An oceanographic institute runs its own pool of seafloor seismometers and builds them in its own workshop. It needs a free-fall ocean-bottom seismometer lander, 25 a year. The lander sinks with ballast that stays behind, records vertical ground motion and water pressure, and returns on an acoustic command.

Two technicians prepare it at sea, between dives and on a moving deck. Nobody may work beneath a suspended load. Salt, silt, months of immersion and strong sun are normal.

It must carry the pool's stock units:
- 2 Hz vertical geophone elements, 60 mm across and 51 mm high
- hydrophones, 64 mm across and 160 mm long
- a radio beacon and a flasher, each 43 mm across

It must answer the ships' 9 to 13 kHz command units. A flag must help the crew to find it by day.

| Need | Target or limit |
|---|---|
| Depth | 6,000 m |
| Recording | 80 days, two channels, 24 bits, 250 samples/s |
| Recorder supply | 1.6 W at 14.4 V |
| Launch mass | at most 160 kg |
| Crane pull, snatch included | 2,900 N |
| Opening for the crane hook | at least 120 mm |
| Stowed, recovery aids off | 1.2 x 1.2 m, 1.1 m high |
| Seabed slope | 20 degrees, any direction |
| Geophone element | within 5 degrees of plumb |
| Return from 6,000 m | within 5 hours of the command |
| Release | works with a dead recorder, and with one failed release output |
| Cost, without sensors and beacons | about US$20,000 |
| Cost of what stays on the seabed | under US$300 |

**Design reasoning**

## What the sea and the crane ask

At 6,000 m the pressure is 1,025 × 9.81 × 6,000 = 60 MPa. Recording takes 1.6 W × 1,920 h = 3,070 Wh. Two channels of 3 bytes at 250 Hz fill 1,500 B/s × 6.9 million s = 10.4 GB.

The hardest balance is weight. The lander must sink with its ballast and rise without it, so every kilogram of metal competes with the floats.

## Floats above, cases lying below

| Layout | Result |
|---|---|
| Recorder inside a glass sphere | The sphere must be opened, resealed and evacuated at each battery change |
| Recorder case upright under the floats | 686 mm case + 350 mm float pack + 38 mm anchor = 1,074 mm, which leaves 26 mm for lifting gear |
| Two cases lying in a low frame, floats in one layer above | 938 mm to the top of the lifting ring; chosen |

Recorder and release have separate cases, so a dead recorder cannot hold the lander down. Their axes lie 375 mm apart, with a 118 mm bay between them for the sensors and the release.

I estimate 139 kg and 118 litres. In surface water that is 139 − 118 × 1.025 = 18 kg heavy. The 29 kg steel anchor weighs 25 kg in water, so dropping it leaves 6 to 7 kg of lift. Each 305 mm sphere displaces 15.2 kg and weighs 5.5 kg, a gain of 9.7 kg. Three spheres would therefore not come back. Four do by this estimate, but the reserve is only 6% of the 110 kg that must rise, so the finished lander must be weighed in water before release.

The frame is HDPE plate, which is slightly lighter than seawater. Steel loses 0.87 kg of lift per kilogram, so 8 kg more of it would use up the whole reserve.

## Cases for 60 MPa

The logger tube is 180 mm outside and 146 mm inside. Its hoop stress at the bore is 2 × 60 × 90² / (90² − 73²) = 351 MPa. The release tube (120/96 mm) sees 333 MPa and the geophone can (114/90 mm) 319 MPa.

| Tube material | Verdict |
|---|---|
| 316 stainless | Yields near 205 MPa |
| Titanium alloy | Strong enough, but too dear for the cost aim |
| 7075-T6 aluminium | Yields near 500 MPa; chosen, hard anodised and painted, with a zinc anode on each cap |

Each cap has two radial O-rings, squeezed by a fifth. The sea's load on a cap passes the root of its flange, so that root is rounded: 3 mm on the logger and 2 mm on the others.

Three lithium packs hold 3 × 90 Ah × 14.4 V = 3,890 Wh. Two would hold 2,590 Wh, too little. The disk has 30 GB.

## Letting go of the anchor

The anchor is stock bar grating, 914 mm square, with a few welded steel parts. One spring-loaded link holds it. The spring closes 12.5 mm at 48 N/mm, which gives 600 N. A 2 g snatch on the anchor takes 29 × 9.81 × 2 = 569 N, and the brief's 2,900 N pull gives the anchor, 28.6 kg before rounding, 2,900 × 28.6 / 139 = 597 N, which a freshly tensioned link only just holds.

A motor would need an oil-filled housing or a shaft seal at 60 MPa. I use two wires that electrolysis eats through. Hung directly on them, the link would put 300 N in each. A hook takes the link 20 mm from its pivot and rests its tail on a yoke 80 mm out. The yoke carries 600 × 20 / 80 = 150 N, or 75 N per wire. If either wire parts, the yoke swings down on the other and the hook falls open.

| Motion | Needed | Available |
|---|---|---|
| Hook opens, 45 degrees | Friction acts on 12 mm at the toe and 5 mm at the pin | The link pulls on 20 mm. Its round eye wedges on the toe's edges, which adds 9% to the friction there, so the hook opens at any friction coefficient up to 20 / (1.09 × 12 + 5), or 1.1 |
| Lander leaves the anchor | Free rise | 6 to 7 kg of lift |
| Gimbal, 25 degrees each way | 6.7 N × 0.2 × 1.5 mm = 2 N mm of pivot friction, ring included | 5.9 N of element and cup × 13 mm × sin(tilt), which wins beyond 1.5 degrees |

## Arming without reaching underneath

The release is a cassette, armed on the bench. The frame stands on its anchor, steered there by six guides and two keys. The cassette is let down beside a steel pot on the anchor and slid 43 mm, so that the link enters a keyhole. One M8 bolt, turned from above, then draws it up 16 mm under a stainless beam and tensions the link.

## Keeping the geophone plumb

The element hangs in a two-axis brass gimbal inside its own can. Its middle lies 12.5 mm below the pivots, and silicone oil damps the swing. The cup meets the can's wall at 25 degrees in any direction.

## Lifting past the glass

Four 12 mm legs carry the crane's pull past the shells into sockets on the frame. The shells hold the spheres and pass their lift to feet on the legs. The ring is of 16 mm rod; its bending stress is 0.318 × 2,900 × 74.5 / 402 = 171 MPa, or about 185 MPa with its curvature.

## Making 25 a year

| Pieces | Material | Process and what it asks |
|---|---|---|
| Frame plates, sensor mounts | HDPE | Routed from sheet; flat outlines, rounded inner corners |
| Sleeves | PVC pipe | Sawn and drilled |
| Case rings | HDPE | Turned |
| Tubes, caps, can | 7075-T6, but T73 for the caps | Turned; ports milled |
| Trays, gimbal hanger | 5052 aluminium, brass | Laser-cut and folded |
| Gimbal ring and cup | Brass | Turned |
| Release cheeks, guides, bridge, yoke | Acetal | Routed; insulates the wires |
| Hook, beam, draw bar | 316 | Laser-cut |
| Bail | 316 | Bent and sawn rod, turned apex, laser-cut feet; TIG-welded |
| Float shells | ASA, 3.2 mm | Vacuum-formed |
| Anchor fittings | S235 | Laser-cut or sawn, welded, painted |

Fifty shells a year do not pay for an injection mould. Both halves come off one forming tool. ASA keeps its colour in the sun and takes the reflective tape.

Spheres, sensors, beacons, connectors, batteries, disk, burn wires and grating are bought.

## Cables, assembly and turnaround

Rubber cables of 8 mm run along the centre bay, leave through two holes in the left end plate and loop back into the open sleeves.

The sensors go between the bay plates first, followed by end plates, sleeves and side plates. For each dive the closed cases slide into their sleeves and are held by nylon screws outside the frame. The anchor, the armed release, the float pack, the beacons and finally the flag follow. To change batteries, a case slides out again, its rings and caps are unscrewed, and the tube comes off the chassis.

## Check against the brief

| Target | Verdict |
|---|---|
| 6,000 m | Not met by the caps as drawn; once they are reworked, the cases are to be tested in a pressure tank; tubes at 351 MPa or less, glass rated for 6,700 m |
| 80 days, two channels | Met on rated capacity: 3,890 Wh for 3,070, 30 GB for 10.4; cold capacity to be tested |
| 1.6 W at 14.4 V | Met: 1.6 / 14.4 = 0.11 A, from 14.4 V packs behind a 4 A fuse |
| 160 kg | Met by estimate, 139 kg |
| 2,900 N | To be proof-loaded; ring about 185 MPa and legs 170 MPa, against a yield near 205 MPa; anchor link not met after shrinkage and creep, 530 N for 597 N |
| 120 mm hook opening | Met, 133 mm |
| Stowed 1.2 x 1.2 m, 1.1 m high | Met: about 1.05 m over the cable loop, 0.91 m wide, 0.94 m high |
| 20 degree slope | Gimbal met, 25 degrees; footing to be tested, estimated at 30 degrees or more |
| Within 5 degrees of plumb | To be tested; about 1.5 degrees per axis worked |
| 5 hours | To be tested: 63 N on 0.58 m², sleeve ends included, at a drag coefficient of 1 gives 0.46 m/s, 3.6 hours, plus 5 to 8 minutes of burning |
| Release | Met for a dead recorder and for one failed wire; to be tested after 80 days of listening, for which the 18 V, 8 Ah battery allows 18 × 8 / 1,920 = 75 mW |
| Stock units, 9 to 13 kHz commands | Seats met, at 60.3, 64 and 43 mm; the acoustic link is to be tested |
| Both costs | Not costed, which must be done before release; aluminium cases, formed shells, routed plate and stock grating serve them |
| Two technicians, nobody under a load | Release armed from above, on deck; how they lift the loaded frame and the float pack is still to be worked out |
| Salt, silt, sun | ASA for the sun; anode life to be worked out, and the hook tried after months in silt |
| Flag | Its top is 1.26 m above the float shells; sighting to be tested |

These weak spots stay open:
- The lift reserve is small. One flooded sphere loses more than 12 kg and leaves the lander on the seabed. The institute must say whether to add a fifth.
- Receiver, release battery and hook are single. Whether to double them is also its choice.
- I expect the cap flange roots to take a set on the first dive, slight in T6 and larger in T73. They are wet and in tension, so they need a look for corrosion and cracks at each opening.
- Plastic shrinkage and creep may lower the link's tension to about 530 N. That still far exceeds the lift, but the 597 N snatch could then part frame and anchor by (597 − 530) / 48 = 1.4 mm. The link needs a stronger spring, and hook, beam and wires must be worked out for it.
- A 150 N side push on a beacon's top stresses its leg to an estimated 165 MPa beside the welds, where 316 yields near 205 MPa; a pull test must bear this out.

I don't accept the caps as drawn. A flange root that fails floods the lithium packs, which may then burst on deck. Seawater can crack the roots in the T6 temper, so the caps are of T73, which resists such cracking far better but yields about 15% lower. Their flanges and roots still have the sizes drawn for T6. Before release these sizes must be worked out anew for T73, and the model still lacks the new ones; any added metal comes off the lift reserve.

design.py (build123d, millimetres) builds the pieces and their assembly, and ends with product, the parts list, where each made piece names the folder of its shop programs. Its other words: bodies: what moves as one, the first standing still; joins: how the copies of a body hold; joints: a tree, each at 0 in the pose drawn; after: joints that move first; holds_by: the pair that keeps a setting, or hand, or load; stops: copies that meet at the end of a range; springs: their two ends; cables: drawn only; order: each copy with the way it comes from, and how far; show: about six seconds of the product at work; comes_out: pulls right out; in_place: wound, tied or threaded where it sits; carries: the load of its use; yearly: how many are made in a year; spec: the ratings, loads, sizes and flows of such a product. Part 1 of 3:

FILE: design.py
"""Free-fall short-period ocean-bottom seismometer, armed and seated on its drop anchor."""

import functools
import math
from collections import namedtuple

from build123d import *

# Heights are measured from the lower edge of the frame.

# Against the floats' pull it lies flat on slopes of 30 to 37 degrees in deep water, by their direction
GRATE, GRATE_H = 914, 38
BAR_T, BAR_PITCH, BARS = 3, 31.4, 30
CROSS_ROD_D, CROSS_ROD_PITCH, CROSS_RODS = 6.4, 101.6, 9
ANCHOR_PLATE_T = 6
KEY_X, KEY_L, KEY_H, KEY_WING, KEY_RAMP, KEY_PLAY = 265, 152, 23, 10, 8, 1
KEY_NOTCH_W, KEY_NOTCH_H, KEY_NOTCH_R, KEY_NOTCH_FLARE = (7, 18), 13, 3.4, 7  # the wide notch lets the frame shrink 0.83% in the cold deep
# Six guides steer the frame past the spring pot and onto the keys.
# If the anchor is offered the wrong way round, they butt on the logger's sleeve
GUIDE_H, GUIDE_BASE, GUIDE_TOP, GUIDE_RAMP, GUIDE_LEAN = 88, 96, 26, 18, 2
GUIDE_X, END_GUIDE_Y, SIDE_GUIDE_PLAY, END_GUIDE_PLAY = 175, -2.5 * BAR_PITCH, 2, 6

# Anchor link, put together on the bench: the nut runs up to the sleeve, and the spring holds the bush against the eye's collar.
# Drawn 10 mm out of the bush it pulls with 600 N, at 48 N/mm; after 1.5 mm of shrinkage and creep 530 N are left,
# against 80 N of lift. Its point stays 23 mm above the frame's lower edge, and 7 mm while it is slack
EYE_BORE, EYE_WIRE, EYE_REACH, EYE_POINT = 20, 8, 97, 3
COLLAR_D, COLLAR_DROP, LINK_SLEEVE_D, LINK_DROP = 16, 22, 12, 10
BUSH_D, BUSH_T, BUSH_NOSE_D, BUSH_NOSE_H, BUSH_CONE_H, BUSH_NECK_D, BUSH_BORE = 30, 3, 21.5, 2, 2.5, 15.5, 12.5
SPRING_D, SPRING_WIRE, SPRING_COILS, SPRING_FREE, SPRING_L = 25, 4, 5, 48.5, 36
POT_L, POT_W, POT_H, POT_WALL, POT_R = 50, 50, 80, 4, 8  # EN 10219 hollow section, open along the bay
THROAT_D, POT_SLOT_W, POT_SLOT_L, POT_FLARE = 22, 17, 13, 30

# Screw holes
CLEAR = {3: 3.2, 4: 4.5, 5: 5.5, 6: 6.6, 8: 9, 10: 11}
PITCH = {3: 0.5, 4: 0.7, 5: 0.8, 6: 1, 8: 1.25, 10: 1.5}
WASHER_T = 1.6
M5_DEPTH, M6_DEPTH = 12, 12

# Frame
BAY = 586  # clear room between the plates, each way
FRAME_H, FRAME_W = 315, 636
SIDE_T, END_T = 19, 25
CORNER_R, EDGE_R = 6, 3
TAB_W, TAB_TOP, TAB_ROOT_R = 120, 352, 20
WINDOW_W, WINDOW_H, WINDOW_R, WINDOW_Z = 385, 120, 28, 157
ANGLE_LEG, ANGLE_T, ANGLE_L, ANGLE_GAUGE, ANGLE_PITCH = 40, 6, 56, 26, 36
CORNER_ANGLE_Z = (40, 266)
CABLE_HOLES = ((25, 150, 50), (-76, 254, 45))  # y, z, diameter
LASHING_AT, LASHING_PITCH = (126, 282), (76, 16)  # four holes for lashing cables
SET_SCREW_L, SET_SCREW_THREAD = 25, 22  # three M10 screws in each bore centre the sleeve
DOG_D, DOG_L, DOG_HOLE_D = 7, 5, 7.5  # ISO 4028 points pin it at the left end, and the right end may creep

# Centre bay
BAY_Y, BAY_W = 25, 118
BAY_PLATE_T, BAY_PLATE_H = 15, 240
BAY_ANGLE_Z = (53, 206)
HOOK_WINDOW, HOOK_WINDOW_Z = (40, 160), 110
HAND_WINDOW_X, HAND_WINDOW_W, BAY_WINDOW_R = 142, 196, 15
HAND_WINDOWS = ((-1, 46, 208), (1, 24, 72), (1, 108, 208))  # end of the bay, lower and upper edge
CABLE_D, STRAP_W, STRAP_T, STRAP_DROP = 8, 4.8, 1.2, 15
STRAPS = ((0, -150), (1, -235), (1, 112))  # bay plate and x of the ties: burn cables, both sensor cables, hydrophone cable

# Sockets of the bail's legs
SOCKET_Z, SOCKET_BOLTS = 300, (60, 32)
SOCKET_PLATE, SOCKET_PLATE_T = (80, 52), 6
SOCKET_D, SOCKET_BORE, SOCKET_L, SOCKET_HOLE_Z = 20, 13, 68, 20
SOCKET_FLOOR, SOCKET_DRAIN_D, SOCKET_LEAD_IN = 5, 6, 2  # the leg stands on the floor with the cross holes in line

# Pressure cases
# The logger's tube is for 7,350 m and the others for 6,000 m; the sea closes each tube onto the noses of its spigots.
# The caps don't meet 6,000 m yet: their flanges and roots have the sizes drawn for T6, and must be worked out anew for T73.
# A cap's whole load passes the radius at the root of its flange. The mouth flares by as much, at 20 degrees or less, and leads the O-rings in.
Case = namedtuple("Case", "od bore length flange spigot root_r lead_in grip")
LOGGER = Case(180, 146, 636, 25, 28, 3, 8.5, 19.5)
RELEASE = Case(120, 96, 328, 16, 24, 2, 5.5, 10)
CAN = Case(114, 90, 120, 10, 24, 2, 5.5, 10)
SPIGOT_PLAY, CAP_SINK_D, BREAK = 0.1, 9, 0.5
DIAGONALS = (45, 135, 225, 315)
JACK_BEARINGS = (0, 180)  # two M6 holes in each flange: bolts run through them jack the cap off its O-rings
CORD, GROOVE_DEPTH, GROOVE_W = 3.5, 2.75, 4.7  # ISO 3601 radial glands, 21% squeeze, for rings of 90 Shore
GROOVE_AT, GROOVE_R = (3, 10.5), 1  # beyond the lead-in; their corners carry the cap's load too, and are rounder than the standard's 0.8
PORT_D, PORT_PITCH, PORT_CORE, PORT_DEPTH, STUD_L = 11.11, 1.27, 9.85, 16, 12.7  # 7/16-20 UNF bulkhead thread
LOCK_D, LOCK_PITCH, LOCK_Z, CONNECTOR_H, PLUG_TOP = 15.88, 1.41, 18, 30, 65  # 5/8-18 UNF locking sleeve
LOGGER_PORTS = ((22, 47), (-22, 47), (-52, 0), (52, 0), (0, -52))  # geophone, hydrophone, two spare channels, clock
SERVICE_PORTS = ((-40, 25), (40, 25), (0, -47))  # terminal, disk, purge and relief valve
RELEASE_PORTS = ((28, 0), (-28, 0))  # one for each burn wire
RELEASE_ROLL = 45  # the release case lies turned, with its ports on a diagonal
MIDDLE = ((0, 0),)
TRANSDUCER_PORTS = ((0, 0), (0, -34))  # transducer, purge and relief valve
# Every cap has an anode. The seats of the cap screws are masked bare, so the screws bond each tube to its caps;
# all wet threads are packed with PTFE paste.
RELEASE_ANODE, CAN_ANODE = ((0, 32),), ((0, -28),)
ANODE_D, ANODE_T = 24, 10

# Sleeves of 8 and 6 inch pipe, ASTM D2241 SDR 41, whose bores may be as small as 207.1 and 159.
# A retaining ring is screwed to each cap, so a case slides in and out centred, on plastic.
Sleeve = namedtuple("Sleeve", "od wall y start end case_x screw_span left_screws lanyards")
LOGGER_SLEEVE = Sleeve(219.1, 5.3, -175, -480, 480, 0, 874, DIAGONALS, (120,))
RELEASE_SLEEVE = Sleeve(168.3, 4.1, 200, -333, 467, 131, 462, (45, 135, 270), ())  # inside the frame the lower screw points straight down
AXIS_Z, SLEEVE_PLAY, SLEEVE_HOLE_D = 150, 1, 10
LANYARD_D, LANYARD_EDGE = 6, 10
VENT_D, VENT_PITCH, VENTS = 16, 120, 3  # on top and underneath: the room round a case floods or drains in 15 seconds
RING_WALL, RING_SKIRT, RING_LIP, RING_END, RING_LEAD_IN = 7, 15, 10, 13, 3
RING_PLAY, RING_SEAT_PLAY = 2.5, 0.6  # in the pipe, and on the cap
INSERT_D, INSERT_FLANGE_D = 10, 13
Pin = namedtuple("Pin", "d grip thread thread_l head head_h")
LIP_SCREW, LIP_HOLE_D = Pin(8, RING_LIP, 6, 11, 13, 5.5), 8.5  # ISO 7379: its shoulder seats on the cap, so no preload passes through plastic
# The release sleeve's inboard screws hold a stop ring and are never undone; the case's inner ring only butts on it. With the burn
# cables unplugged through the sleeve's left mouth, the four screws outside the frame free the case

# Chassis in the two cases
Chassis = namedtuple("Chassis", "length width screw_pitch rod_r rod_l pack_l packs")
LOGGER_CHASSIS = Chassis(200, 104, 60, 64, 381, 113, 3)
RELEASE_CHASSIS = Chassis(140, 62, 36, 40, 146, 104, 1)
PILLAR_AF, PILLAR_STUD = 10, 10  # they carry the logger's rods through to its cap; held by the cap, the 8 kg of cells put 55 MPa in them
TRAY_T, TRAY_R, TRAY_DROP, TRAY_FLANGE, TRAY_SCREW = 2, 2, 7, 25, 16
DISC_T, DISC_PLAY, NOTCH_W = 12, 1.2, 10  # the sea squeezes the logger's bore by 0.8
ROD_BEARING, ROD_PROUD = 30, 9
LOGGER_LEAD, RELEASE_LEAD = (63, 70), (38, 90)  # radius and bearing of the leads' notch
LEAD_SOCKET, LEAD_SOCKET_AT, LEAD_LUG_PITCH, LEAD_LUG_T = (14, 14, 8), (-5, 18), 22, 2  # on the far disc, just inside the mouth
LEAD_NOSE, LEAD_PLUG = (6, 11, 5), (10, 13, 7)
STANDOFF_D, STANDOFF_L, SPACER_L = 4.2, 10, 20
BOARD_T, BOARD_R = 1.6, 2
BACKPLANE, CARD, CARD_HOLES, CARD_PITCH = (176, 80), (84, 80), (74, 70), 92
RELEASE_BOARD, RELEASE_BOARD_HOLES = (110, 60), (100, 50)
SOCKET_PITCH = 2.5  # JST XH
POWER_SOCKETS = {"pack 1": (34, -24), "pack 2": (34, -14), "pack 3": (34, -4), "backplane": (-32, -14), "disk": (34, 14)}
ANALOGUE_SOCKETS = {"backplane": (32, 10), "geophone": (-34, -17), "hydrophone": (-34, 17)}
BACKPLANE_SOCKETS = {"power card": (0, -14), "analogue card": (0, 10), "disk": (70, 0), "clock": (-72, 20), "terminal": (-24, -32), "offload": (62, -35)}
ACOUSTIC_SOCKETS = {"battery": (44, -10), "transducer": (48, 9), "wire 1": (-42, -12), "wire 2": (-42, 12)}
DISK, DISK_HOLES, DISK_SHIFT = (147, 101.6, 25.4), (44.45, 95.25), 10  # SFF-8301 3.5 inch drive
DISK_SCREW_D, DISK_SCREW_PITCH, DISK_CLEAR = 3.5, 0.79, 4  # 6-32 UNC
DISK_PLUG_DROP = 7
DD_CELLS = (33.5, ((19.5, 3, 30), (51.4, 9, 10)))  # cell diameter; radius, count and first bearing of each ring
C_CELLS = (26, ((26.2, 6, 0),))
WAFER_RIM, WAFER_HOLE_D = 7, 6.2

# Sensors and their clamps
SENSOR_X = 170
HYDROPHONE_D, HYDROPHONE_H, HYDROPHONE_Z = 64, 160, 30
GEOPHONE_D, GEOPHONE_H, GEOPHONE_TRAVEL, GEOPHONE_LEADS, POCKET_D = 60, 51, 2, 18, 60.3
CAN_FOOT_D, CAN_FLOOR = 84, 10  # the can is clamped by its foot, and stands on the clamp with its shoulder
CAN_FLOOR_R = 15  # the bore's corner leads the floor's load round the foot's shoulder into the wall
CAN_CLAMP_Z, HYDROPHONE_CLAMP_Z = 28, 90
CLAMP_T, CLAMP_EAR, CLAMP_BAND, CLAMP_BOLT, CLAMP_EDGE, CLAMP_ROOT_R, SLIT = 25, 21, 10, 19, 11, 4, 7
MOUNT_THREAD = 21
DISC_SPRING, CLAMP_SPRING_L = (18, 6.2, 0.8), 4  # four in series, 6 long when free: 700 N on deck, 470 N after 0.8 mm of shrinkage

# The element hangs plumb in a gimbal, its centre of mass 13 mm under the pivots, which swing 25 degrees each way
# The can is filled to the pivots with 0.18 litres of thick silicone oil, which damps the swing and isn't drawn
GIMBAL_TILT, GIMBAL_DROP, GIMBAL_BAND, GIMBAL_PLAY = 25, 35, 8, 0.5
CUP_D, CUP_RIM_D, CUP_DEPTH, CUP_FLOOR, CUP_SCREW_L = 62.4, 72, 38, 1.5, 5
GIMBAL_RING_D, GIMBAL_PIN_D, GIMBAL_PIN_L, GIMBAL_HOLE_D = 82, 3, 8, 3.1
GIMBAL_SEAT_D = 2.98  # reamed H7: the m6 pins are 0.012 to 0.028 tight, and take 700 N or more to push out
HANGER_W, HANGER_H, HANGER_SCREWS, HANGER_LEAD_D = 16, 42, ((-20, 0), (20, 0)), 8

# Dual burn-wire release
# It lifts out of the bay and is armed on the bench. With the frame standing on its anchor on deck, it is let down beside the pot,
# slid over it on the pot's roof, and drawn up tight under its beam by one bolt from above, which tensions the link.
CHEEK_GAP, CHEEK_T, CHEEK_PLAY = 50, 15, 1
CHEEK_WINDOW, CHEEK_WINDOW_AT = (38, 86), (52, 166)  # the sea and a finger reach the wires through it
RELEASE_DRAW, RELEASE_SLIDE = 16, 43
BEAM, BEAM_T, BEAM_LOOP, BEAM_WINDOW = (32, 158), 8, (70, 46), (52, 24)  # 70 MPa under the link's pull
DRAW_BAR, DRAW_BAR_SCREW_PITCH = (48, 22), 32
BARREL_D, BARREL_DROP = 10, 18
HOOK_PIN, YOKE_PIN = Pin(10, 80, 8, 13, 16, 7), Pin(5, 16, 4, 8, 9, 4)  # ISO 7379 shoulder screws
PIVOT_Y, PIVOT_Z = -20, 141
HOOK_T, HOOK_HUB_R, HOOK_BACK, HOOK_TAIL, HOOK_TAIL_H, TAIL_RISE = 8, 13, 34, 87, 8, 16
TOE_DROP, TOE_H, TOE_THROAT, TOE_TIP = 12, 16, 12, 28
HOOK_SWING, STOP_ARM = 45, 55
PIN_HOLE_D = 10.2
# A slotted guide on each side of the hook keeps the eye square and on the toe. To re-arm, the eye is pushed up the slots
# with the hook open; then the tail is raised and fresh wires are fitted.
EYE_GUIDE, EYE_GUIDE_Y, EYE_GUIDE_T = (70, 59), 3, 20.6
EYE_SLOT_W, EYE_SLOT_FLARE, EYE_RISE = 9, (6, 16), 2
BRIDGE_T, BRIDGE_SCREW_PITCH, BRIDGE_LEAD_IN_D = 15, 40, 12
BURN_Y, BURN_PITCH, BURN_WIRE_D = 60, 30, 1.2  # 75 N in each wire; 0.38 A eats the bare 2 mm in 5 to 8 minutes
BURN_BODY, BURN_STUD, BURN_NUT_H, BURN_PLUG_TOP = 40, 30, 5, 51
BURN_EYE_D, BURN_EYE_T, BURN_EYE_NOSE = 12, 4.5, 8
YOKE_L, YOKE_W, YOKE_H, YOKE_HOLE_D, FORK_W, FORK_DEPTH = 43, 15.5, 12, 5.2, 5, 14.5

# Float pack
FLOAT_Z = 450
BALL_D, BALL_WALL, SEAL_T, SEAL_W, SEAL_SQUEEZE = 305, 9, 0.6, 40, 0.2
BALL_AT, BALL_PLAY = 168, 0.2
SEAM_BEARING = 80  # each seam stands upright, 25 degrees or more from every spot that bears
SEAT_R = BALL_D / 2 + BALL_PLAY
# The shell's sizes are those of its inside, which lies on the forming tool.
SHELL_T, DOME_R, ROOT_R, BLEND_R = 3.2, 172, 6.5, 25
SEAT_ARC, SEAT_TILT, SEAT_SWEEP, SEAT_BEARINGS = 280, 16, 60, (17, 73)  # dents between the ribs that hold each sphere from outside
SEAT_FLOOR, SEAT_W, SEAT_RISE, SEAT_BLEND_R = 44, 124, 14, 30
FLANK = ((10, 229), (78, 293), (102, 342))  # x, y: a dome's cheek along its sphere, and the step up to the rib beside the panel
FLANK_R, RIB_R = 50, 40
PANEL_Y, PANEL_DRAFT, SHOULDER_R, WEB_H = 261, 3, 108, 148  # between two domes a flat panel rises and rounds over into the web
DISH_Z, DISH_FLOOR, DISH_D, DISH_BLEND_R = 112, 50, 240, 60  # the hollow amid the four domes
SCOOP_R, SCOOP_TILT, SCOOP_BLEND_R = 60, 58, 30  # it runs out into a scoop in each dome, which holds the sphere from above and inside
FLANGE, FLANGE_R = 736, 200
FLANGE_BOLT = (218, 346)
GRIP_Y, GRIP_L, GRIP_R = 357, 120, 6.5
GRIP_BEAD_W, GRIP_BEAD_H = 6, 1
HAND_SLOT_Y, HAND_SLOT = 334, (110, 22)
DRAIN_D, WEB_DRAIN_Y = 18, 139
TAPE_W, TAPE_L, TAPE_T, TAPE_FROM = 30, 110, 0.4, 23  # it starts so many degrees along its seat's arc

# Lifting bail of cold-drawn rod. A snatch of twice the unit's weight puts 170 MPa in the legs and 185 MPa in the ring's crown,
# where it isn't welded; 150 N at the top of a beacon puts 165 MPa in its leg, 0.7 of yield beside the welds.
LEG_D, KNEE_Z, KNEE_R, LEG_SLOPE, LEG_END_AT = 12, 618, 30, 22, 14
LEG_FOOT_Z = SOCKET_Z - SOCKET_HOLE_Z + SOCKET_FLOOR
LEG_AT = BAY / 2 - SOCKET_PLATE_T - SOCKET_D / 2
TIE_D, TIE_AT = 8, 208
APEX_D, APEX_T, APEX_BOSS_H, APEX_Z = 50, 9, 14, 731
RING_OD, RING_ROD = 165, 16
SADDLE_DEPTH, WELD_GAP = 5, 0.1  # the ring lies in a groove across the apex, and is welded along both its sides
RING_BUTT = 45  # degrees from the foot to the ring's own weld, where its bending moment changes sign
FOOT_T, FOOT_RIM, FOOT_BOLT, FOOT_NOSE = 3, 9.2, (24, 16), 20

# Beacons and flag on the far leg
MAST_W, MAST_T, MAST_Z = 25, 10, (510, 710)
BEACON_D, BEACON_PITCH, BEACON_Z, BEACON_L = 43, 56, 515, 430
LAMP_SCREWS = (30, 150, 270)  # bearings of the sunk screws in the strobe's collar
BEACON_CLAMP, BEACON_CLAMP_T, BEACON_CLAMP_R = (117, 61), 25, 28
BEACON_EARS, BEACON_EAR_R = (150, 30), 4
BEACON_CLAMP_Z, BEACON_BOLT_PITCH = (580, 642), 65
FLAG_SOCKET_D, FLAG_SOCKET_L, FLAG_SOCKET_Z, FLAG_BORE, FLAG_BOLT_Z = 25, 95, 640, 13, 20
STAFF_D, FERRULE_D, FERRULE_H = 12.7, 20, 22
STAFF_L, FLAG_W, FLAG_H, ANTENNA_L = 1250, 320, 450, 400

BOLT_LINE = BAY / 2 - ANGLE_GAUGE
CHEEK_X, CHEEK_W = (CHEEK_GAP + CHEEK_T) / 2, BAY_W - 2 * CHEEK_PLAY
CHEEK_Z = (POT_H + RELEASE_DRAW, BAY_PLATE_H - BRIDGE_T)
BAY_EDGES = [BAY_Y + side * (BAY_W + BAY_PLATE_T) / 2 for side in (1, -1)]
STOP_PIN = tuple(Vector(PIVOT_Y, PIVOT_Z) + Vector(STOP_ARM, TAIL_RISE - HOOK_PIN.d / 2).rotate(Axis.Z, -HOOK_SWING))[:2]
YOKE_Z = PIVOT_Z + TAIL_RISE - YOKE_H / 2
EYE_Z = PIVOT_Z - TOE_DROP - math.sqrt(EYE_BORE**2 - HOOK_T**2) / 2
SPRING_Z = POT_H - POT_WALL - BUSH_T - SPRING_L
LINK_SLEEVE_L = EYE_Z - COLLAR_DROP - SPRING_Z
BUSH_L = round(LINK_SLEEVE_L - SPRING_L - LINK_DROP, 1)
HANGER_L = GIMBAL_RING_D + 2 * (GIMBAL_PLAY + TRAY_T)
TIE_L = (TIE_AT - LEG_D / 2) * math.sqrt(2)
BEACON_Y = LEG_AT + LEG_D / 2 + MAST_T + BEACON_CLAMP[1] / 2
SENSORS = ((-SENSOR_X, CAN_CLAMP_Z, CAN_FOOT_D), (SENSOR_X, HYDROPHONE_CLAMP_Z, HYDROPHONE_D))
SLEEVES = (LOGGER_SLEEVE, RELEASE_SLEEVE)
QUARTERS = [Rot(0, 0, turn) for turn in (0, 90, 180, 270)]
X, Y, Z = Vector(1, 0, 0), Vector(0, 1, 0), Vector(0, 0, 1)
BOTH = (-1, 1)
UP = (Align.CENTER, Align.CENTER, Align.MIN)
DOWN = (Align.CENTER, Align.CENTER, Align.MAX)
STANDING = (Align.CENTER, Align.MIN)


def at(point, z_dir=Z, x_dir=None):
    return Plane(origin=point, x_dir=x_dir, z_dir=z_dir).location


def tan(degrees):
    return math.tan(math.radians(degrees))


def polar(radius, bearing):
    return radius * math.cos(math.radians(bearing)), radius * math.sin(math.radians(bearing))


def four(pitch, centre=(0, 0)):
    return [(centre[0] + i * pitch[0] / 2, centre[1] + j * pitch[1] / 2) for i, j in ((-1, -1), (1, -1), (1, 1), (-1, 1))]


def leg_z(radius):
    """Height of a bail leg's sloping centre line."""
    return KNEE_Z + (LEG_AT - radius) * tan(LEG_SLOPE)


# Features


def through(points, d):
    with Locations(*points):
        Hole(d / 2)


def drilled(mouths, d, depth):
    with Locations(*mouths):
        Cylinder(d / 2, depth, align=DOWN, mode=Mode.SUBTRACT)


def tapped(mouths, d, depth):
    """Blind tapped holes, drilled three pitches deeper than their thread."""
    drilled(mouths, d, depth)
    drilled(mouths, d - PITCH[d], depth + 3 * PITCH[d])


def turned(profile):
    """Revolves a closed (radius, z) profile about z."""
    with BuildSketch(Plane.XZ) as section:
        Polygon(*profile, align=None)
    revolve(section.sketch, Axis.Z)


def hexagon(across_flats, z, height, mode=Mode.ADD):
    with BuildSketch(Plane.XY.offset(z)) as section:
        RegularPolygon(across_flats / 2, 6, major_radius=False)
    extrude(section.sketch, height, mode=mode)


def flared_notch(point, width, depth, radius, flare, flare_depth):
    """A notch up from a plan's lower edge, with a lead-in on each side."""
    with Locations(point):
        RectangleRounded(width, 2 * depth, radius, mode=Mode.SUBTRACT)
        Polygon((-width / 2 - flare, 0), (width / 2 + flare, 0), (width / 2, flare_depth), (-width / 2, flare_depth), align=None, mode=Mode.SUBTRACT)


def rim_edges(part):
    return [edge for face in part.faces().filter_by(Plane.XY) for edge in face.edges()]


# Frame

TAB_HOLES = [*four(SOCKET_BOLTS, (0, SOCKET_Z)), (0, SOCKET_Z)]
CORNER_HOLES = [(side * BOLT_LINE, z + end * ANGLE_PITCH / 2) for side in BOTH for z in CORNER_ANGLE_Z for end in BOTH]
SIDE_PLATE_HOLES = CORNER_HOLES + TAB_HOLES
END_PLATE_HOLES = SIDE_PLATE_HOLES + four(LASHING_PITCH, LASHING_AT) + [
    hole for z in BAY_ANGLE_Z for hole in four((BAY_W - 2 * ANGLE_GAUGE, ANGLE_PITCH), (BAY_Y, z))]
MOUNT_BOLTS, CLAMP_BOLTS = ([(x + side * (d / 2 + CLAMP_BOLT), z) for x, z, d in SENSORS] for side in BOTH)
BAY_PLATE_HOLES = [
    *(hole for z in BAY_ANGLE_Z for hole in four((2 * BOLT_LINE, ANGLE_PITCH), (0, z))),
    *MOUNT_BOLTS, *CLAMP_BOLTS,
    *((x, BAY_PLATE_H - STRAP_DROP) for _, x in STRAPS)]
BARREL_HOLE = (0, BAY_PLATE_H - BARREL_DROP)
BEAM_BOLT_HOLE = at((0, BAY_PLATE_H, BAY_PLATE_T / 2), Y)
BEAM_HOLE_DEPTH = BAY_PLATE_H - HOOK_WINDOW_Z - HOOK_WINDOW[1] / 2  # it drains into the window
SET_SCREW_HOLES = [  # mouth in the end plate's edge, depth to the bore
    (at(Vector(s.y, AXIS_Z, END_T / 2) + way * reach, way), reach - (s.od + SLEEVE_PLAY) / 2)
    for s in SLEEVES
    for way, reach in ((Y, FRAME_H - AXIS_Z), (-Y, AXIS_Z), (X * math.copysign(1, s.y), FRAME_W / 2 - abs(s.y)))]
ANGLE_HOLES = [at(way * ANGLE_GAUGE + Z * end * ANGLE_PITCH / 2, out) for way, out in ((X, -Y), (Y, -X)) for end in BOTH]
SOCKET_PLATE_HOLES = [*four(SOCKET_BOLTS), (0, 0)]
SOCKET_HOLE = at((0, SOCKET_D / 2, SOCKET_HOLE_Z), Y)
SOCKET_MOUTH = [(SOCKET_BORE / 2 + SOCKET_LEAD_IN, SOCKET_L), (SOCKET_BORE / 2, SOCKET_L - SOCKET_LEAD_IN)]


def tabbed_outline(width):
    with BuildSketch() as outline:
        Rectangle(width, FRAME_H, align=STANDING)
        Rectangle(TAB_W, TAB_TOP, align=STANDING)
        corners = outline.vertices().sort_by_distance((0, FRAME_H))
        fillet(corners[2:], CORNER_R)
        fillet(outline.vertices().sort_by_distance((0, FRAME_H))[:2], TAB_ROOT_R)
    return outline.sketch


def side_plate_sketch():
    with BuildSketch() as plan:
        add(tabbed_outline(BAY))
        with Locations((0, WINDOW_Z)):
            RectangleRounded(WINDOW_W, WINDOW_H, WINDOW_R, mode=Mode.SUBTRACT)
    return plan.sketch


def make_side_plate():
    with BuildPart() as plate:
        extrude(side_plate_sketch(), SIDE_T)
        fillet(rim_edges(plate), EDGE_R)
        through(SIDE_PLATE_HOLES, CLEAR[6])
    return plate.part


def end_plate_sketch():
    with BuildSketch() as plan:
        add(tabbed_outline(FRAME_W))
        for y, z, d in (*((s.y, AXIS_Z, s.od + SLEEVE_PLAY) for s in SLEEVES), *CABLE_HOLES):
            with Locations((y, z)):
                Circle(d / 2, mode=Mode.SUBTRACT)
    return plan.sketch


def make_end_plate():
    with BuildPart() as plate:
        extrude(end_plate_sketch(), END_T)
        fillet(rim_edges(plate), EDGE_R)
        through(END_PLATE_HOLES, CLEAR[6])
        for mouth, depth in SET_SCREW_HOLES:
            drilled([mouth], 10, depth + 1)
            drilled([mouth], CLEAR[10], depth - SET_SCREW_THREAD)
    return plate.part


def bay_plate_sketch():
    with BuildSketch() as plan:
        RectangleRounded(BAY, BAY_PLATE_H, CORNER_R, align=STANDING)
        with Locations((0, HOOK_WINDOW_Z)):
            RectangleRounded(*HOOK_WINDOW, BAY_WINDOW_R, mode=Mode.SUBTRACT)
        for end, low, high in HAND_WINDOWS:
            with Locations((end * HAND_WINDOW_X, low)):
                RectangleRounded(HAND_WINDOW_W, high - low, BAY_WINDOW_R, align=STANDING, mode=Mode.SUBTRACT)
        for end, width in zip(BOTH, KEY_NOTCH_W):
            flared_notch((end * KEY_X, 0), width, KEY_NOTCH_H, KEY_NOTCH_R, KEY_NOTCH_FLARE, KEY_NOTCH_FLARE)
    return plan.sketch


def make_bay_plate():
    with BuildPart() as plate:
        extrude(bay_plate_sketch(), BAY_PLATE_T)
        through(BAY_PLATE_HOLES, CLEAR[6])
        through([BARREL_HOLE], BARREL_D)
        drilled([BEAM_BOLT_HOLE], CLEAR[6], BEAM_HOLE_DEPTH)
    return plate.part


def make_angle():
    with BuildPart() as angle:
        with BuildSketch():
            Rectangle(ANGLE_LEG, ANGLE_T, align=Align.MIN)
            Rectangle(ANGLE_T, ANGLE_LEG, align=Align.MIN)
        extrude(amount=ANGLE_L / 2, both=True)
        drilled(ANGLE_HOLES, 6, ANGLE_T)
    return angle.part


def socket_plate_sketch():
    with BuildSketch() as plan:
        RectangleRounded(*SOCKET_PLATE, CORNER_R)
    return plan.sketch


def make_socket_plate():
    with BuildPart() as plate:
        extrude(socket_plate_sketch(), SOCKET_PLATE_T)
        through(SOCKET_PLATE_HOLES, 6)
    return plate.part


def make_tube(od, bore, length, cross_holes=(), cross_d=0, cross_depth=0):
    with BuildPart() as tube:
        with BuildSketch():
            Circle(od / 2)
            Circle(bore / 2, mode=Mode.SUBTRACT)
        extrude(amount=length)
        if cross_holes:
            drilled(cross_holes, cross_d, cross_depth)
    return tube.part


def make_socket():
    drain, bore = SOCKET_DRAIN_D / 2, SOCKET_BORE / 2
    with BuildPart() as socket:
        turned([(drain, 0), (SOCKET_D / 2, 0), (SOCKET_D / 2, SOCKET_L), *SOCKET_MOUTH, (bore, SOCKET_FLOOR), (drain, SOCKET_FLOOR)])
        through([SOCKET_HOLE], CLEAR[6])
    return socket.part


# Sleeves and retaining rings


def radial_mouths(d, z, bearings):
    return [at((*polar(d / 2, bearing), z), Vector(polar(1, bearing))) for bearing in bearings]


def sleeve_holes(sleeve):
    return [mouth for end, bearings in zip(BOTH, (sleeve.left_screws, DIAGONALS))
            for mouth in radial_mouths(sleeve.od, sleeve.case_x + end * sleeve.screw_span / 2 - sleeve.start, bearings)]


def vent_holes(sleeve):
    first = sleeve.case_x - sleeve.start - (VENTS - 1) * VENT_PITCH / 2
    return [mouth for k in range(VENTS) for mouth in radial_mouths(sleeve.od, first + k * VENT_PITCH, (90, 270))]


def dog_holes(sleeve):
    return radial_mouths(sleeve.od, -(BAY + END_T) / 2 - sleeve.start, (90, 270, 0 if sleeve.y > 0 else 180))


def lanyard_holes(sleeve):
    return radial_mouths(sleeve.od, sleeve.end - sleeve.start - LANYARD_EDGE, sleeve.lanyards)


def make_sleeve(sleeve):
    with BuildPart() as pipe:
        add(make_tube(sleeve.od, sleeve.od - 2 * sleeve.wall, sleeve.end - sleeve.start))
        drilled(sleeve_holes(sleeve), SLEEVE_HOLE_D, sleeve.wall + 1)
        drilled(vent_holes(sleeve), VENT_D, sleeve.wall + 1)
        drilled(dog_holes(sleeve), DOG_HOLE_D, sleeve.wall + 1)
        if sleeve.lanyards:
            drilled(lanyard_holes(sleeve), LANYARD_D, sleeve.wall + 1)
    return pipe.part


def retainer_sizes(case, sleeve):
    """Outside diameter, and the screws' height above the lip that bears on the cap."""
    return sleeve.od - 2 * sleeve.wall - RING_PLAY, (sleeve.screw_span - case.length) / 2 - case.flange


def retainer_profiles(case, sleeve):
    """Outside and inside, each from the skirt to the mouth."""
    od, screw_z = retainer_sizes(case, sleeve)
    r, top, seat, lip = od / 2, screw_z + RING_END, (case.od + RING_SEAT_PLAY) / 2, case.bore / 2
    return ([(r - RING_LEAD_IN, -RING_SKIRT), (r, RING_LEAD_IN - RING_SKIRT), (r, top - RING_LEAD_IN), (r - RING_LEAD_IN, top)],
            [(seat + 1, -RING_SKIRT), (seat, 1 - RING_SKIRT), (seat, 0), (lip, 0), (lip, RING_LIP),
             (r - RING_WALL, RING_LIP), (r - RING_WALL, top - 1), (r - RING_WALL + 1, top)])


def insert_holes(case, sleeve, bearings=DIAGONALS):
    return radial_mouths(*retainer_sizes(case, sleeve), bearings)


def make_retainer(case, sleeve, roll=0):
    outside, inside = retainer_profiles(case, sleeve)
    with BuildPart() as ring:
        turned(outside + inside[::-1])
        drilled(insert_holes(case, sleeve), INSERT_D, RING_WALL + 1)
        through(jack_points(case, roll), LIP_HOLE_D)
    return ring.part


def centring_profiles():
    """A release retainer that ends at its lip."""
    outside, inside = retainer_profiles(RELEASE, RELEASE_SLEEVE)
    r = outside[1][0]
    return [*outside[:2], (r, RING_LIP - RING_LEAD_IN), (r - RING_LEAD_IN / 2, RING_LIP)], inside[:5]


def make_centring_ring():
    outside, inside = centring_profiles()
    with BuildPart() as ring:
        turned(outside + inside[::-1])
        through(jack_points(RELEASE, RELEASE_ROLL), LIP_HOLE_D)
    return ring.part


def stop_ring_profiles():
    """The barrel of a release retainer, beyond its lip."""
    outside, inside = retainer_profiles(RELEASE, RELEASE_SLEEVE)
    return [(outside[1][0], RING_LIP), *outside[2:]], inside[5:]


def make_stop_ring():
    outside, inside = stop_ring_profiles()
    with BuildPart() as ring:
        turned(outside + inside[::-1])
        drilled(insert_holes(RELEASE, RELEASE_SLEEVE, RELEASE_SLEEVE.left_screws), INSERT_D, RING_WALL + 1)
    return ring.part


# Pressure cases


def cap_screw_points(case):
    return [polar((case.od + case.bore) / 4, bearing) for bearing in DIAGONALS]


def jack_points(case, roll=0):
    return [polar((case.od + case.bore) / 4, bearing + roll) for bearing in JACK_BEARINGS]


def mouth_profile(case):
    """The bore's lead-in, from the end face inward."""
    return [(case.bore / 2 + case.root_r, case.length), (case.bore / 2, case.length - case.lead_in)]


def gland_levels(case):
    return [-case.lead_in - z for z in GROOVE_AT]


def barrel_profile(case):
    r = case.od / 2
    return [(r - BREAK, 0), (r, BREAK), (r, case.length - BREAK), (r - BREAK, case.length)]


def barrel_holes(case, ends=BOTH):
    return [at((x, y, case.length * (end > 0)), Z * end) for end in ends for x, y in cap_screw_points(case)]


def make_pressure_tube(case):
    mouth = mouth_profile(case)
    with BuildPart() as tube:
        turned(barrel_profile(case) + mouth + [(r, case.length - z) for r, z in mouth[::-1]])
        tapped(barrel_holes(case), 5, M5_DEPTH)
    return tube.part


CAN_FOOT = [(CAN_FOOT_D / 2 - 1, -CLAMP_T), (CAN_FOOT_D / 2, 1 - CLAMP_T), (CAN_FOOT_D / 2, 0)]
CAN_BORE = [*mouth_profile(CAN), (CAN.bore / 2, CAN_FLOOR)]


def make_geophone_can():
    with BuildPart() as can:
        turned([(0, -CLAMP_T), *CAN_FOOT, *barrel_profile(CAN), *CAN_BORE, (0, CAN_FLOOR)])
        fillet(can.faces().sort_by_distance((0, 0, CAN_FLOOR))[0].edges(), CAN_FLOOR_R)
        tapped(barrel_holes(CAN, [1]), 5, M5_DEPTH)
    return can.part


def cap_profile(case):
    """From the spigot's nose to the outer face."""
    r, spigot = case.od / 2, (case.bore - SPIGOT_PLAY) / 2
    return [(spigot - BREAK, -case.spigot), (spigot, 3 * BREAK - case.spigot), (spigot, 0), (r - BREAK, 0), (r, BREAK),
            (r, case.flange - BREAK), (r - BREAK, case.flange)]


def tray_screw_points(chassis):
    return [(side * chassis.screw_pitch / 2, -TRAY_DROP - TRAY_SCREW) for side in BOTH]


def inner_mouths(case, points):
    return [at((x, y, -case.spigot), -Z) for x, y in points]


def rod_points(chassis):
    return [polar(chassis.rod_r, ROD_BEARING + turn) for turn in (0, 120, 240)]


def make_cap(case, ports, anodes, screws=(), pillars=()):
    with BuildPart() as cap:
        turned([(0, -case.spigot), *cap_profile(case), (0, case.flange)])
        fillet(cap.edges().sort_by_distance((0, case.bore / 2, 0))[0], case.root_r)
        with BuildSketch(Plane.XZ):
            with Locations(*[(case.bore / 2, z) for z in gland_levels(case)]):
                RectangleRounded(2 * GROOVE_DEPTH, GROOVE_W, GROOVE_R)
        revolve(axis=Axis.Z, mode=Mode.SUBTRACT)
        through(cap_screw_points(case), CLEAR[5])
        through(jack_points(case), 6)
        if case.flange > case.grip:
            drilled([(x, y, case.flange) for x, y in cap_screw_points(case)], CAP_SINK_D, case.flange - case.grip)
        through(ports, PORT_CORE)
        drilled([(x, y, case.flange) for x, y in ports], PORT_D, PORT_DEPTH)
        tapped([(x, y, case.flange) for x, y in anodes], 5, M5_DEPTH)
        if screws:
            tapped(inner_mouths(case, screws), 5, M5_DEPTH)
        if pillars:
            tapped(inner_mouths(case, pillars), 6, M6_DEPTH)
    return cap.part


SENSOR_CAP = (LOGGER, LOGGER_PORTS, MIDDLE, tray_screw_points(LOGGER_CHASSIS), rod_points(LOGGER_CHASSIS))
SERVICE_CAP = (LOGGER, SERVICE_PORTS, MIDDLE)
BURN_CAP = (RELEASE, RELEASE_PORTS, RELEASE_ANODE, tray_screw_points(RELEASE_CHASSIS))
TRANSDUCER_CAP = (RELEASE, TRANSDUCER_PORTS, RELEASE_ANODE)
CAN_LID = (CAN, MIDDLE, CAN_ANODE, HANGER_SCREWS)

# Chassis and boards

BACKPLANE_HOLES = [hole for side in BOTH for hole in four(CARD_HOLES, (side * CARD_PITCH / 2, 0))]
LEAD_SCREWS = [(LEAD_SOCKET_AT[0], LEAD_SOCKET_AT[1] + side * LEAD_LUG_PITCH / 2) for side in BOTH]
LOGGER_TRAY = (LOGGER_CHASSIS, ((BACKPLANE_HOLES, STANDOFF_D), (four(DISK_HOLES), DISK_CLEAR)))
RELEASE_TRAY = (RELEASE_CHASSIS, ((four(RELEASE_BOARD_HOLES), STANDOFF_D),))


def make_channel(length, width, height):
    """A strip with both ends folded down."""
    with BuildPart() as channel:
        with BuildSketch(Plane.XZ):
            with Locations((0, -height)):
                RectangleRounded(length, 2 * height, TRAY_R + TRAY_T)
                RectangleRounded(length - 2 * TRAY_T, 2 * (height - TRAY_T), TRAY_R, mode=Mode.SUBTRACT)
        extrude(amount=width / 2, both=True)
        split(bisect_by=Plane.XY.offset(-height))
    return channel.part


def make_tray(chassis, holes):
    with BuildPart() as tray:
        add(make_channel(chassis.length, chassis.width, TRAY_FLANGE))
        for points, d in holes:
            through(points, d)
        through([at((0, y, z + TRAY_DROP), X) for y, z in tray_screw_points(chassis)], CLEAR[5])
    return tray.part


def lead_notch(lead):
    """Open to the rim, so that leads with their plugs are laid in from the side."""
    with Locations(polar(lead[0] + NOTCH_W, lead[1])):
        SlotCenterToCenter(2 * NOTCH_W, NOTCH_W, rotation=lead[1], mode=Mode.SUBTRACT)


def disc_sketch(case, lead):
    with BuildSketch() as plan:
        Circle((case.bore - DISC_PLAY) / 2)
        lead_notch(lead)
        fillet(plan.vertices().sort_by_distance(polar(case.bore, lead[1]))[:2], EDGE_R)
    return plan.sketch


def make_disc(case, chassis, lead):
    with BuildPart() as disc:
        extrude(disc_sketch(case, lead), DISC_T)
        through(rod_points(chassis), CLEAR[6])
        through(tray_screw_points(chassis), 5)
        through(LEAD_SCREWS, 3)
    return disc.part


def make_board(size, holes):
    with BuildPart() as board:
        with BuildSketch():
            RectangleRounded(*size, BOARD_R)
        extrude(amount=BOARD_T)
        through(holes, CLEAR[3])
    return board.part


# Sensor mounts and gimbal

CUP_PROFILE = [(CUP_D / 2, -CUP_DEPTH - CUP_FLOOR), (CUP_D / 2, -GIMBAL_BAND / 2), (CUP_RIM_D / 2, -GIMBAL_BAND / 2), (CUP_RIM_D / 2, GIMBAL_BAND / 2)]
CUP_POCKET = [(POCKET_D / 2 + BREAK, GIMBAL_BAND / 2), (POCKET_D / 2, GIMBAL_BAND / 2 - BREAK), (POCKET_D / 2, -CUP_DEPTH)]
ROLL_PIVOTS, PITCH_PIVOTS, CUP_SCREWS = (0, 180), (90, 270), (45, 225)  # bearings
GIMBAL_RING_BORE = CUP_RIM_D + 2 * GIMBAL_PLAY


def mount_holes(d):
    return [at((-d / 2 - CLAMP_BOLT, side * BAY_W / 2, CLAMP_T / 2), Y * side) for side in BOTH]


def clamp_hole(d):
    return at((d / 2 + CLAMP_BOLT, BAY_W / 2, CLAMP_T / 2), Y)


def mount_sketch(d):
    """A collar on a beam that is bolted between both bay plates; a long, sprung bolt draws its slit shut."""
    reach = d / 2 + CLAMP_BOLT + CLAMP_EDGE
    with BuildSketch() as plan:
        Circle(d / 2 + CLAMP_BAND)
        with Locations((0, -CLAMP_EAR)):
            RectangleRounded(2 * reach, BAY_W / 2 + CLAMP_EAR, EDGE_R, align=STANDING)
        with Locations((-reach, 0)):
            RectangleRounded(reach - d / 4, BAY_W, EDGE_R, align=(Align.MIN, Align.CENTER))
        fillet(plan.vertices().sort_by_distance((0, 0))[:2], CLAMP_ROOT_R)
        Circle(d / 2, mode=Mode.SUBTRACT)
        Rectangle(2 * d, SLIT, align=(Align.MIN, Align.CENTER), mode=Mode.SUBTRACT)
    return plan.sketch


def make_sensor_mount(d):
    with BuildPart() as mount:
        extrude(mount_sketch(d), CLAMP_T)
        tapped(mount_holes(d), 6, MOUNT_THREAD)
        through([clamp_hole(d)], CLEAR[6])
    return mount.part


def make_gimbal_hanger():
    with BuildPart() as hanger:
        add(make_channel(HANGER_L, HANGER_W, HANGER_H))
        through(HANGER_SCREWS, CLEAR[5])
        through(MIDDLE, HANGER_LEAD_D)
        drilled(radial_mouths(HANGER_L, -GIMBAL_DROP, ROLL_PIVOTS), GIMBAL_HOLE_D, TRAY_T)
    return hanger.part


def make_gimbal_ring():
    with BuildPart() as ring:
        Cylinder(GIMBAL_RING_D / 2, GIMBAL_BAND)
        through(MIDDLE, GIMBAL_RING_BORE)
        drilled(radial_mouths(GIMBAL_RING_D, 0, ROLL_PIVOTS + PITCH_PIVOTS), GIMBAL_SEAT_D, GIMBAL_PIN_L)
    return ring.part


def make_gimbal_cup():
    with BuildPart() as cup:
        turned([(0, -CUP_DEPTH - CUP_FLOOR), *CUP_PROFILE, *CUP_POCKET, (0, -CUP_DEPTH)])
        drilled(radial_mouths(CUP_RIM_D, 0, PITCH_PIVOTS), GIMBAL_HOLE_D, GIMBAL_PIN_L)
        drilled(radial_mouths(CUP_RIM_D, 0, CUP_SCREWS), 3, GIMBAL_PIN_L)
    return cup.part


# Anchor release

PIN_POINTS = [(PIVOT_Y, PIVOT_Z), STOP_PIN]
CHEEK_TOP_HOLES = [at((side * BRIDGE_SCREW_PITCH / 2, CHEEK_Z[1], CHEEK_T / 2), Y) for side in BOTH]
BURN_POINTS = [(side * BURN_PITCH / 2, 0) for side in BOTH]
BURN_HOLES = [at((x, BURN_Y, 0), -Z) for x, _ in BURN_POINTS]
YOKE_HOLES = [at((x, -YOKE_W / 2, YOKE_H / 2), -Y) for x, _ in BURN_POINTS]
BRIDGE_SCREWS = four((2 * CHEEK_X, BRIDGE_SCREW_PITCH))
DRAW_BAR_SCREWS = [(side * DRAW_BAR_SCREW_PITCH / 2, 0) for side in BOTH]
BEAM_BOLTS = [(0, y) for y in BAY_EDGES]
BUSH_PROFILE = [(BUSH_D / 2, 0), (BUSH_D / 2, BUSH_T), (BUSH_NOSE_D / 2, BUSH_T), (BUSH_NOSE_D / 2, BUSH_T + BUSH_NOSE_H),
                (BUSH_NECK_D / 2, BUSH_T + BUSH_NOSE_H + BUSH_CONE_H), (BUSH_NECK_D / 2, BUSH_L)]


def cheek_sketch():
    with BuildSketch() as plan:
        with Locations((BAY_Y, CHEEK_Z[0])):
            RectangleRounded(CHEEK_W, CHEEK_Z[1] - CHEEK_Z[0], EDGE_R, align=STANDING)
        with Locations(CHEEK_WINDOW_AT):
            RectangleRounded(*CHEEK_WINDOW, BAY_WINDOW_R, mode=Mode.SUBTRACT)
    return plan.sketch


def make_cheek():
    with BuildPart() as cheek:
        extrude(cheek_sketch(), CHEEK_T)
        through(PIN_POINTS, HOOK_PIN.d)
        tapped(CHEEK_TOP_HOLES, 5, M5_DEPTH)
    return cheek.part


def bridge_sketch():
    with BuildSketch() as plan:
        with Locations((0, BAY_Y)):
            RectangleRounded(CHEEK_GAP + 2 * CHEEK_T, CHEEK_W, EDGE_R)
    return plan.sketch


def make_bridge():
    with BuildPart() as bridge:
        extrude(bridge_sketch(), BRIDGE_T)
        with Locations(*BURN_HOLES):
            CounterSinkHole(PIN_HOLE_D / 2, BRIDGE_LEAD_IN_D / 2, counter_sink_angle=90)
        through(BRIDGE_SCREWS, CLEAR[5])
        through(MIDDLE, CLEAR[8])
        through(DRAW_BAR_SCREWS, 5)
    return bridge.part


def draw_bar_sketch():
    with BuildSketch() as plan:
        RectangleRounded(*DRAW_BAR, EDGE_R)
    return plan.sketch


def make_draw_bar():
    """The draw bolt's nut, under the bridge and in line with the link."""
    with BuildPart() as bar:
        extrude(draw_bar_sketch(), BEAM_T)
        through(MIDDLE, 8)
        through(DRAW_BAR_SCREWS, CLEAR[5])
    return bar.part


def beam_sketch():
    """It lies across both bay plates, and loops round the burn wires' plugs."""
    with BuildSketch() as plan:
        with Locations((0, BAY_Y)):
            RectangleRounded(*BEAM, CORNER_R)
        with Locations((0, BURN_Y)):
            RectangleRounded(*BEAM_LOOP, 2 * CORNER_R)
            SlotOverall(*BEAM_WINDOW, mode=Mode.SUBTRACT)
        fillet([plan.vertices().sort_by_distance(root)[0] for root in four((BEAM[0], BEAM_LOOP[1]), (0, BURN_Y))], CORNER_R)
    return plan.sketch


def make_release_beam():
    with BuildPart() as beam:
        extrude(beam_sketch(), BEAM_T)
        through(MIDDLE, CLEAR[8])
        through(BEAM_BOLTS, CLEAR[6])
    return beam.part


def hook_sketch():
    """Pivot at the origin. The anchor hangs on the toe and presses the tail down on the yoke, 4 to 1;
    the toe lies so near the pivot's level that the eye pulls it open at any friction up to 1.1."""
    heel = (-HOOK_HUB_R, -TOE_DROP - TOE_H)
    corners = [((-HOOK_HUB_R, HOOK_BACK), 20), (heel, 14), ((TOE_TIP - 2, -TOE_DROP - TOE_H / 2), 5), ((TOE_TIP, -TOE_DROP), 1.5),
               ((TOE_THROAT, -TOE_DROP), 4), ((TOE_THROAT, TAIL_RISE), 6), ((HOOK_TAIL, TAIL_RISE), 1),
               ((HOOK_TAIL, TAIL_RISE + HOOK_TAIL_H), 3)]
    with BuildSketch() as plan:
        Polygon(*[point for point, _ in corners], align=None)
        for point, radius in corners:
            fillet(plan.vertices().sort_by_distance(point)[0], radius)
    return plan.sketch


def make_hook():
    with BuildPart() as hook:
        extrude(hook_sketch(), HOOK_T)
        through(MIDDLE, PIN_HOLE_D)
    return hook.part

def eye_guide_sketch():
    eye_top = EYE_Z + math.sqrt((EYE_BORE / 2 + EYE_WIRE) ** 2 - (CHEEK_GAP / 2 - EYE_GUIDE_T) ** 2)
    with BuildSketch() as plan:
        with Locations((EYE_GUIDE_Y, CHEEK_Z[0])):
            RectangleRounded(*EYE_GUIDE, EDGE_R, align=STANDING)
        flared_notch((0, CHEEK_Z[0]), EYE_SLOT_W, eye_top + EYE_RISE - CHEEK_Z[0], EYE_WIRE / 2, *EYE_SLOT_FLARE)
    return plan.sketch


def make_eye_guide():
    with BuildPart() as guide:
        extrude(eye_guide_sketch(), EYE_GUIDE_T)
        through(PIN_POINTS, HOOK_PIN.d)
    return guide.part


def yoke_sketch():
    """Forked at each end for the eye of a burn wire."""
    with BuildSketch() as plan:
        RectangleRounded(YOKE_L, YOKE_W, 2)
        with GridLocations(YOKE_L, 0, 2, 1):
            SlotOverall(2 * FORK_DEPTH, FORK_W, mode=Mode.SUBTRACT)
    return plan.sketch


def make_yoke():
    with BuildPart() as yoke:
        extrude(yoke_sketch(), YOKE_H)
        through(YOKE_HOLES, YOKE_HOLE_D)
    return yoke.part


def make_anchor_key():
    """Its wings lie in the bay plates' notches, and its ramps centre the bay."""
    land = BAY_W / 2 - KEY_PLAY
    half = [(KEY_L / 2, 0), (KEY_L / 2, KEY_WING), (land, KEY_WING), (land, KEY_H - KEY_RAMP), (land - KEY_RAMP, KEY_H)]
    with BuildPart() as key:
        with BuildSketch() as plan:
            Polygon(*half, *[(-x, y) for x, y in half[::-1]], align=None)
            fillet(plan.vertices().group_by(Axis.Y)[-1], EDGE_R)
        extrude(amount=ANCHOR_PLATE_T)
    return key.part


def make_anchor_guide():
    """The frame's plate comes down along x = 0."""
    with BuildPart() as guide:
        with BuildSketch() as plan:
            Polygon((0, 0), (GUIDE_BASE, 0), (GUIDE_TOP, GUIDE_H), (GUIDE_LEAN + GUIDE_RAMP, GUIDE_H), (GUIDE_LEAN, GUIDE_H - GUIDE_RAMP), align=None)
            fillet(plan.vertices().sort_by(Axis.Y)[2:], EDGE_R)
        extrude(amount=ANCHOR_PLATE_T)
    return guide.part


def keyhole_sketch():
    """The throat, and a flared slot that runs out past the pot's end."""
    half = [(0, POT_SLOT_W / 2), (POT_SLOT_L, POT_SLOT_W / 2), (POT_SLOT_L + POT_L, POT_SLOT_W / 2 + POT_L * tan(POT_FLARE))]
    with BuildSketch() as plan:
        Polygon(*[(x, -y) for x, y in half], *half[::-1], align=None)
        Circle(THROAT_D / 2)
    return plan.sketch


def make_spring_pot():
    """The link slides in from the side. Drawn up, its bush bears under the roof, and the bush's nose locks in the throat."""
    with BuildPart() as pot:
        with BuildSketch(Plane.YZ):
            with Locations((0, POT_H / 2)):
                RectangleRounded(POT_W, POT_H, POT_R)
                RectangleRounded(POT_W - 2 * POT_WALL, POT_H - 2 * POT_WALL, POT_R - POT_WALL, mode=Mode.SUBTRACT)
        extrude(amount=POT_L / 2, both=True)
        with BuildSketch(Plane.XY.offset(POT_H)):
            add(keyhole_sketch())
        extrude(amount=-POT_R, mode=Mode.SUBTRACT)
    return pot.part


def make_spring_bush():
    with BuildPart() as bush:
        turned([(BUSH_BORE / 2, 0), *BUSH_PROFILE, (BUSH_BORE / 2, BUSH_L)])
    return bush.part


def make_link_sleeve():
    return make_tube(LINK_SLEEVE_D, CLEAR[8], LINK_SLEEVE_L)


def make_tension_spring():
    return make_tube(SPRING_D, SPRING_D - 2 * SPRING_WIRE, SPRING_L)


# Float shell


def round_the_flange(x, y):
    points = [(turn * Pos(side * x, y)).position for turn in QUARTERS for side in ((1, -1) if x else (1,))]
    return [(p.X, p.Y) for p in points]


FLANGE_HOLES = round_the_flange(*FLANGE_BOLT)
FOOT_HOLES = round_the_flange(FOOT_BOLT[0], LEG_AT + FOOT_BOLT[1])
LEG_HOLES = round_the_flange(0, LEG_AT)
BALL_POINTS = four((2 * BALL_AT, 2 * BALL_AT))
DRAINS = ((BALL_POINTS, DOME_R), (round_the_flange(0, WEB_DRAIN_Y), WEB_H), (MIDDLE, DISH_Z))  # holes, and the shell's height there
DRAIN_HOLES = [hole for points, _ in DRAINS for hole in points]
SEATS = [  # on the axis of each seat's arc, x toward its lower end
    turn * Pos(BALL_AT, BALL_AT) * Rot(0, 0, bearing) * Rot(0, -SEAT_TILT, 0) * Pos(SEAT_R - SEAT_ARC, 0) * Rot(0, SEAT_SWEEP / 2, 0)
    for turn in QUARTERS for bearing in SEAT_BEARINGS]


def creases(part):
    """The sharp edges above the flange."""
    beside = {}
    for face in part.faces():
        for edge in face.edges():
            beside.setdefault(edge, []).append(face.normal_at(edge @ 0.5))
    return [edge for edge, normals in beside.items() if (edge @ 0.5).Z > ROOT_R and normals[0].get_angle(normals[-1]) > 3]


def dome_body(wall):
    """A round dome, stepped in toward each of its two neighbours."""
    diagonal = Plane((0, 0, 0), z_dir=Y - X)
    with BuildPart() as dome:
        with BuildSketch() as plan:
            with Locations((BALL_AT, BALL_AT)):
                Circle(DOME_R)
            Polygon((FLANK[0][0], BALL_AT), (FLANGE, BALL_AT), (FLANGE, FLANGE), *FLANK[::-1], align=None, mode=Mode.INTERSECT)
            for corner, radius in zip(FLANK[1:], (FLANK_R, RIB_R)):
                fillet(plan.vertices().sort_by_distance(corner)[0], radius)
            if wall:
                offset(amount=wall)
                split(bisect_by=Plane.ZX.offset(BALL_AT))
        revolve(axis=Axis((0, BALL_AT, 0), X), revolution_arc=180)
        split(bisect_by=diagonal)
        mirror(about=diagonal)
    return dome.part


@functools.cache
def shell_body(wall, margin=0, depth=0):
    """Four ribbed domes at the corners of a lower, dished web, on their flange; wall is how far it stands off the shell's inside."""
    floor, across = SEAT_ARC + wall, 2 * (PANEL_Y + wall)
    with BuildPart() as seat:
        with BuildSketch():
            with BuildLine():
                dent = FilletPolyline((floor + SEAT_RISE, -SEAT_W / 2), (floor, -SEAT_FLOOR / 2), (floor, SEAT_FLOOR / 2),
                                      (floor + SEAT_RISE, SEAT_W / 2), radius=SEAT_BLEND_R - wall)
                Polyline(dent @ 1, (floor + SEAT_W / 2, 0), dent @ 0)
            make_face()
        revolve(axis=-Axis.Y, revolution_arc=SEAT_SWEEP)
    inset, height = polar(SEAT_R + SCOOP_R, SCOOP_TILT)
    with BuildPart() as scoop:
        with BuildSketch():
            SlotCenterToCenter(2 * (BALL_AT * math.sqrt(2) - inset), 2 * (SCOOP_R - wall))
            split(bisect_by=Plane.XZ)
        revolve(axis=Axis.X, revolution_arc=180)
    with BuildPart() as grip:
        with BuildSketch():
            SlotOverall(GRIP_L + 2 * wall, 2 * (GRIP_R + wall))
            SlotOverall(2 * (GRIP_R + GRIP_BEAD_H + wall), GRIP_BEAD_W + 2 * wall, rotation=90)
            split(bisect_by=Plane.ZX)
        revolve(axis=Axis.X, revolution_arc=180)
    with BuildPart() as body:
        with BuildSketch():
            Rectangle(across, across)
        extrude(amount=WEB_H + wall, taper=PANEL_DRAFT)
        fillet(body.edges().group_by(Axis.Z)[-1], SHOULDER_R + wall)
        with Locations((0, 0, DISH_Z + wall)):
            Cone(DISH_FLOOR / 2, DISH_D / 2, WEB_H - DISH_Z, align=UP, mode=Mode.SUBTRACT)
        fillet(body.faces().filter_by(GeomType.CONE).edges().filter_by(GeomType.CIRCLE), DISH_BLEND_R)
        dome = dome_body(wall)
        with Locations(*QUARTERS):
            add(dome)
        fillet(creases(body), BLEND_R - wall)
        for bearing in DIAGONALS[:2]:
            add(Pos(0, 0, height) * Rot(0, 0, bearing) * scoop.part, mode=Mode.SUBTRACT)
        fillet(creases(body), SCOOP_BLEND_R + wall)
        with Locations(*SEATS):
            add(seat.part, mode=Mode.SUBTRACT)
        fillet(creases(body), SEAT_BLEND_R + wall)
        with BuildSketch(Plane.XY.offset(wall)) as flange:
            RectangleRounded(FLANGE + 2 * margin, FLANGE + 2 * margin, margin or FLANGE_R)
        extrude(flange.sketch, -wall - depth)
        fillet(body.faces().filter_by(Plane.XY).sort_by(Axis.Z)[1].inner_wires()[0].edges(), ROOT_R - wall)
        with Locations(*[turn * Pos(0, GRIP_Y) for turn in QUARTERS]):
            add(grip.part)
    return body.part


def shell_inside():
    return shell_body(0, margin=30, depth=20)


def hand_slots():
    with BuildSketch() as plan:
        with Locations(*[turn * Pos(0, HAND_SLOT_Y) for turn in QUARTERS]):
            RectangleRounded(*HAND_SLOT, CORNER_R)
    return plan.sketch


def make_shell():
    with BuildPart() as shell:
        add(shell_body(SHELL_T))
        add(shell_inside(), mode=Mode.SUBTRACT)
        with BuildSketch():
            add(hand_slots())
            for points, d in ((FLANGE_HOLES + FOOT_HOLES, CLEAR[6]), (LEG_HOLES, SOCKET_BORE), (DRAIN_HOLES, DRAIN_D)):
                with Locations(*points):
                    Circle(d / 2)
        extrude(amount=2 * DOME_R, mode=Mode.SUBTRACT)
    return shell.part


# Bail, beacon clamps and flag socket

LEG_PATH = [(0, 0), (0, KNEE_Z - LEG_FOOT_Z), (LEG_END_AT - LEG_AT, leg_z(LEG_END_AT) - LEG_FOOT_Z)]
BOSS_R = LEG_END_AT + (APEX_Z - leg_z(LEG_END_AT)) * tan(LEG_SLOPE)  # the legs butt on this cone
APEX_PROFILE = [(BOSS_R - APEX_BOSS_H * tan(LEG_SLOPE), -APEX_BOSS_H), (BOSS_R, 0), (APEX_D / 2 - 1, 0), (APEX_D / 2, 1),
                (APEX_D / 2, APEX_T - 1), (APEX_D / 2 - 1, APEX_T)]
SADDLE_Z = APEX_T - SADDLE_DEPTH + RING_OD / 2  # centre of the groove's arc
MAST_HOLES = [at((0, MAST_T / 2, z - MAST_Z[0]), Y) for z in BEACON_CLAMP_Z]
BEACON_CLAMP_HOLE = at((0, BEACON_CLAMP[1] / 2, BEACON_CLAMP_T / 2), Y)
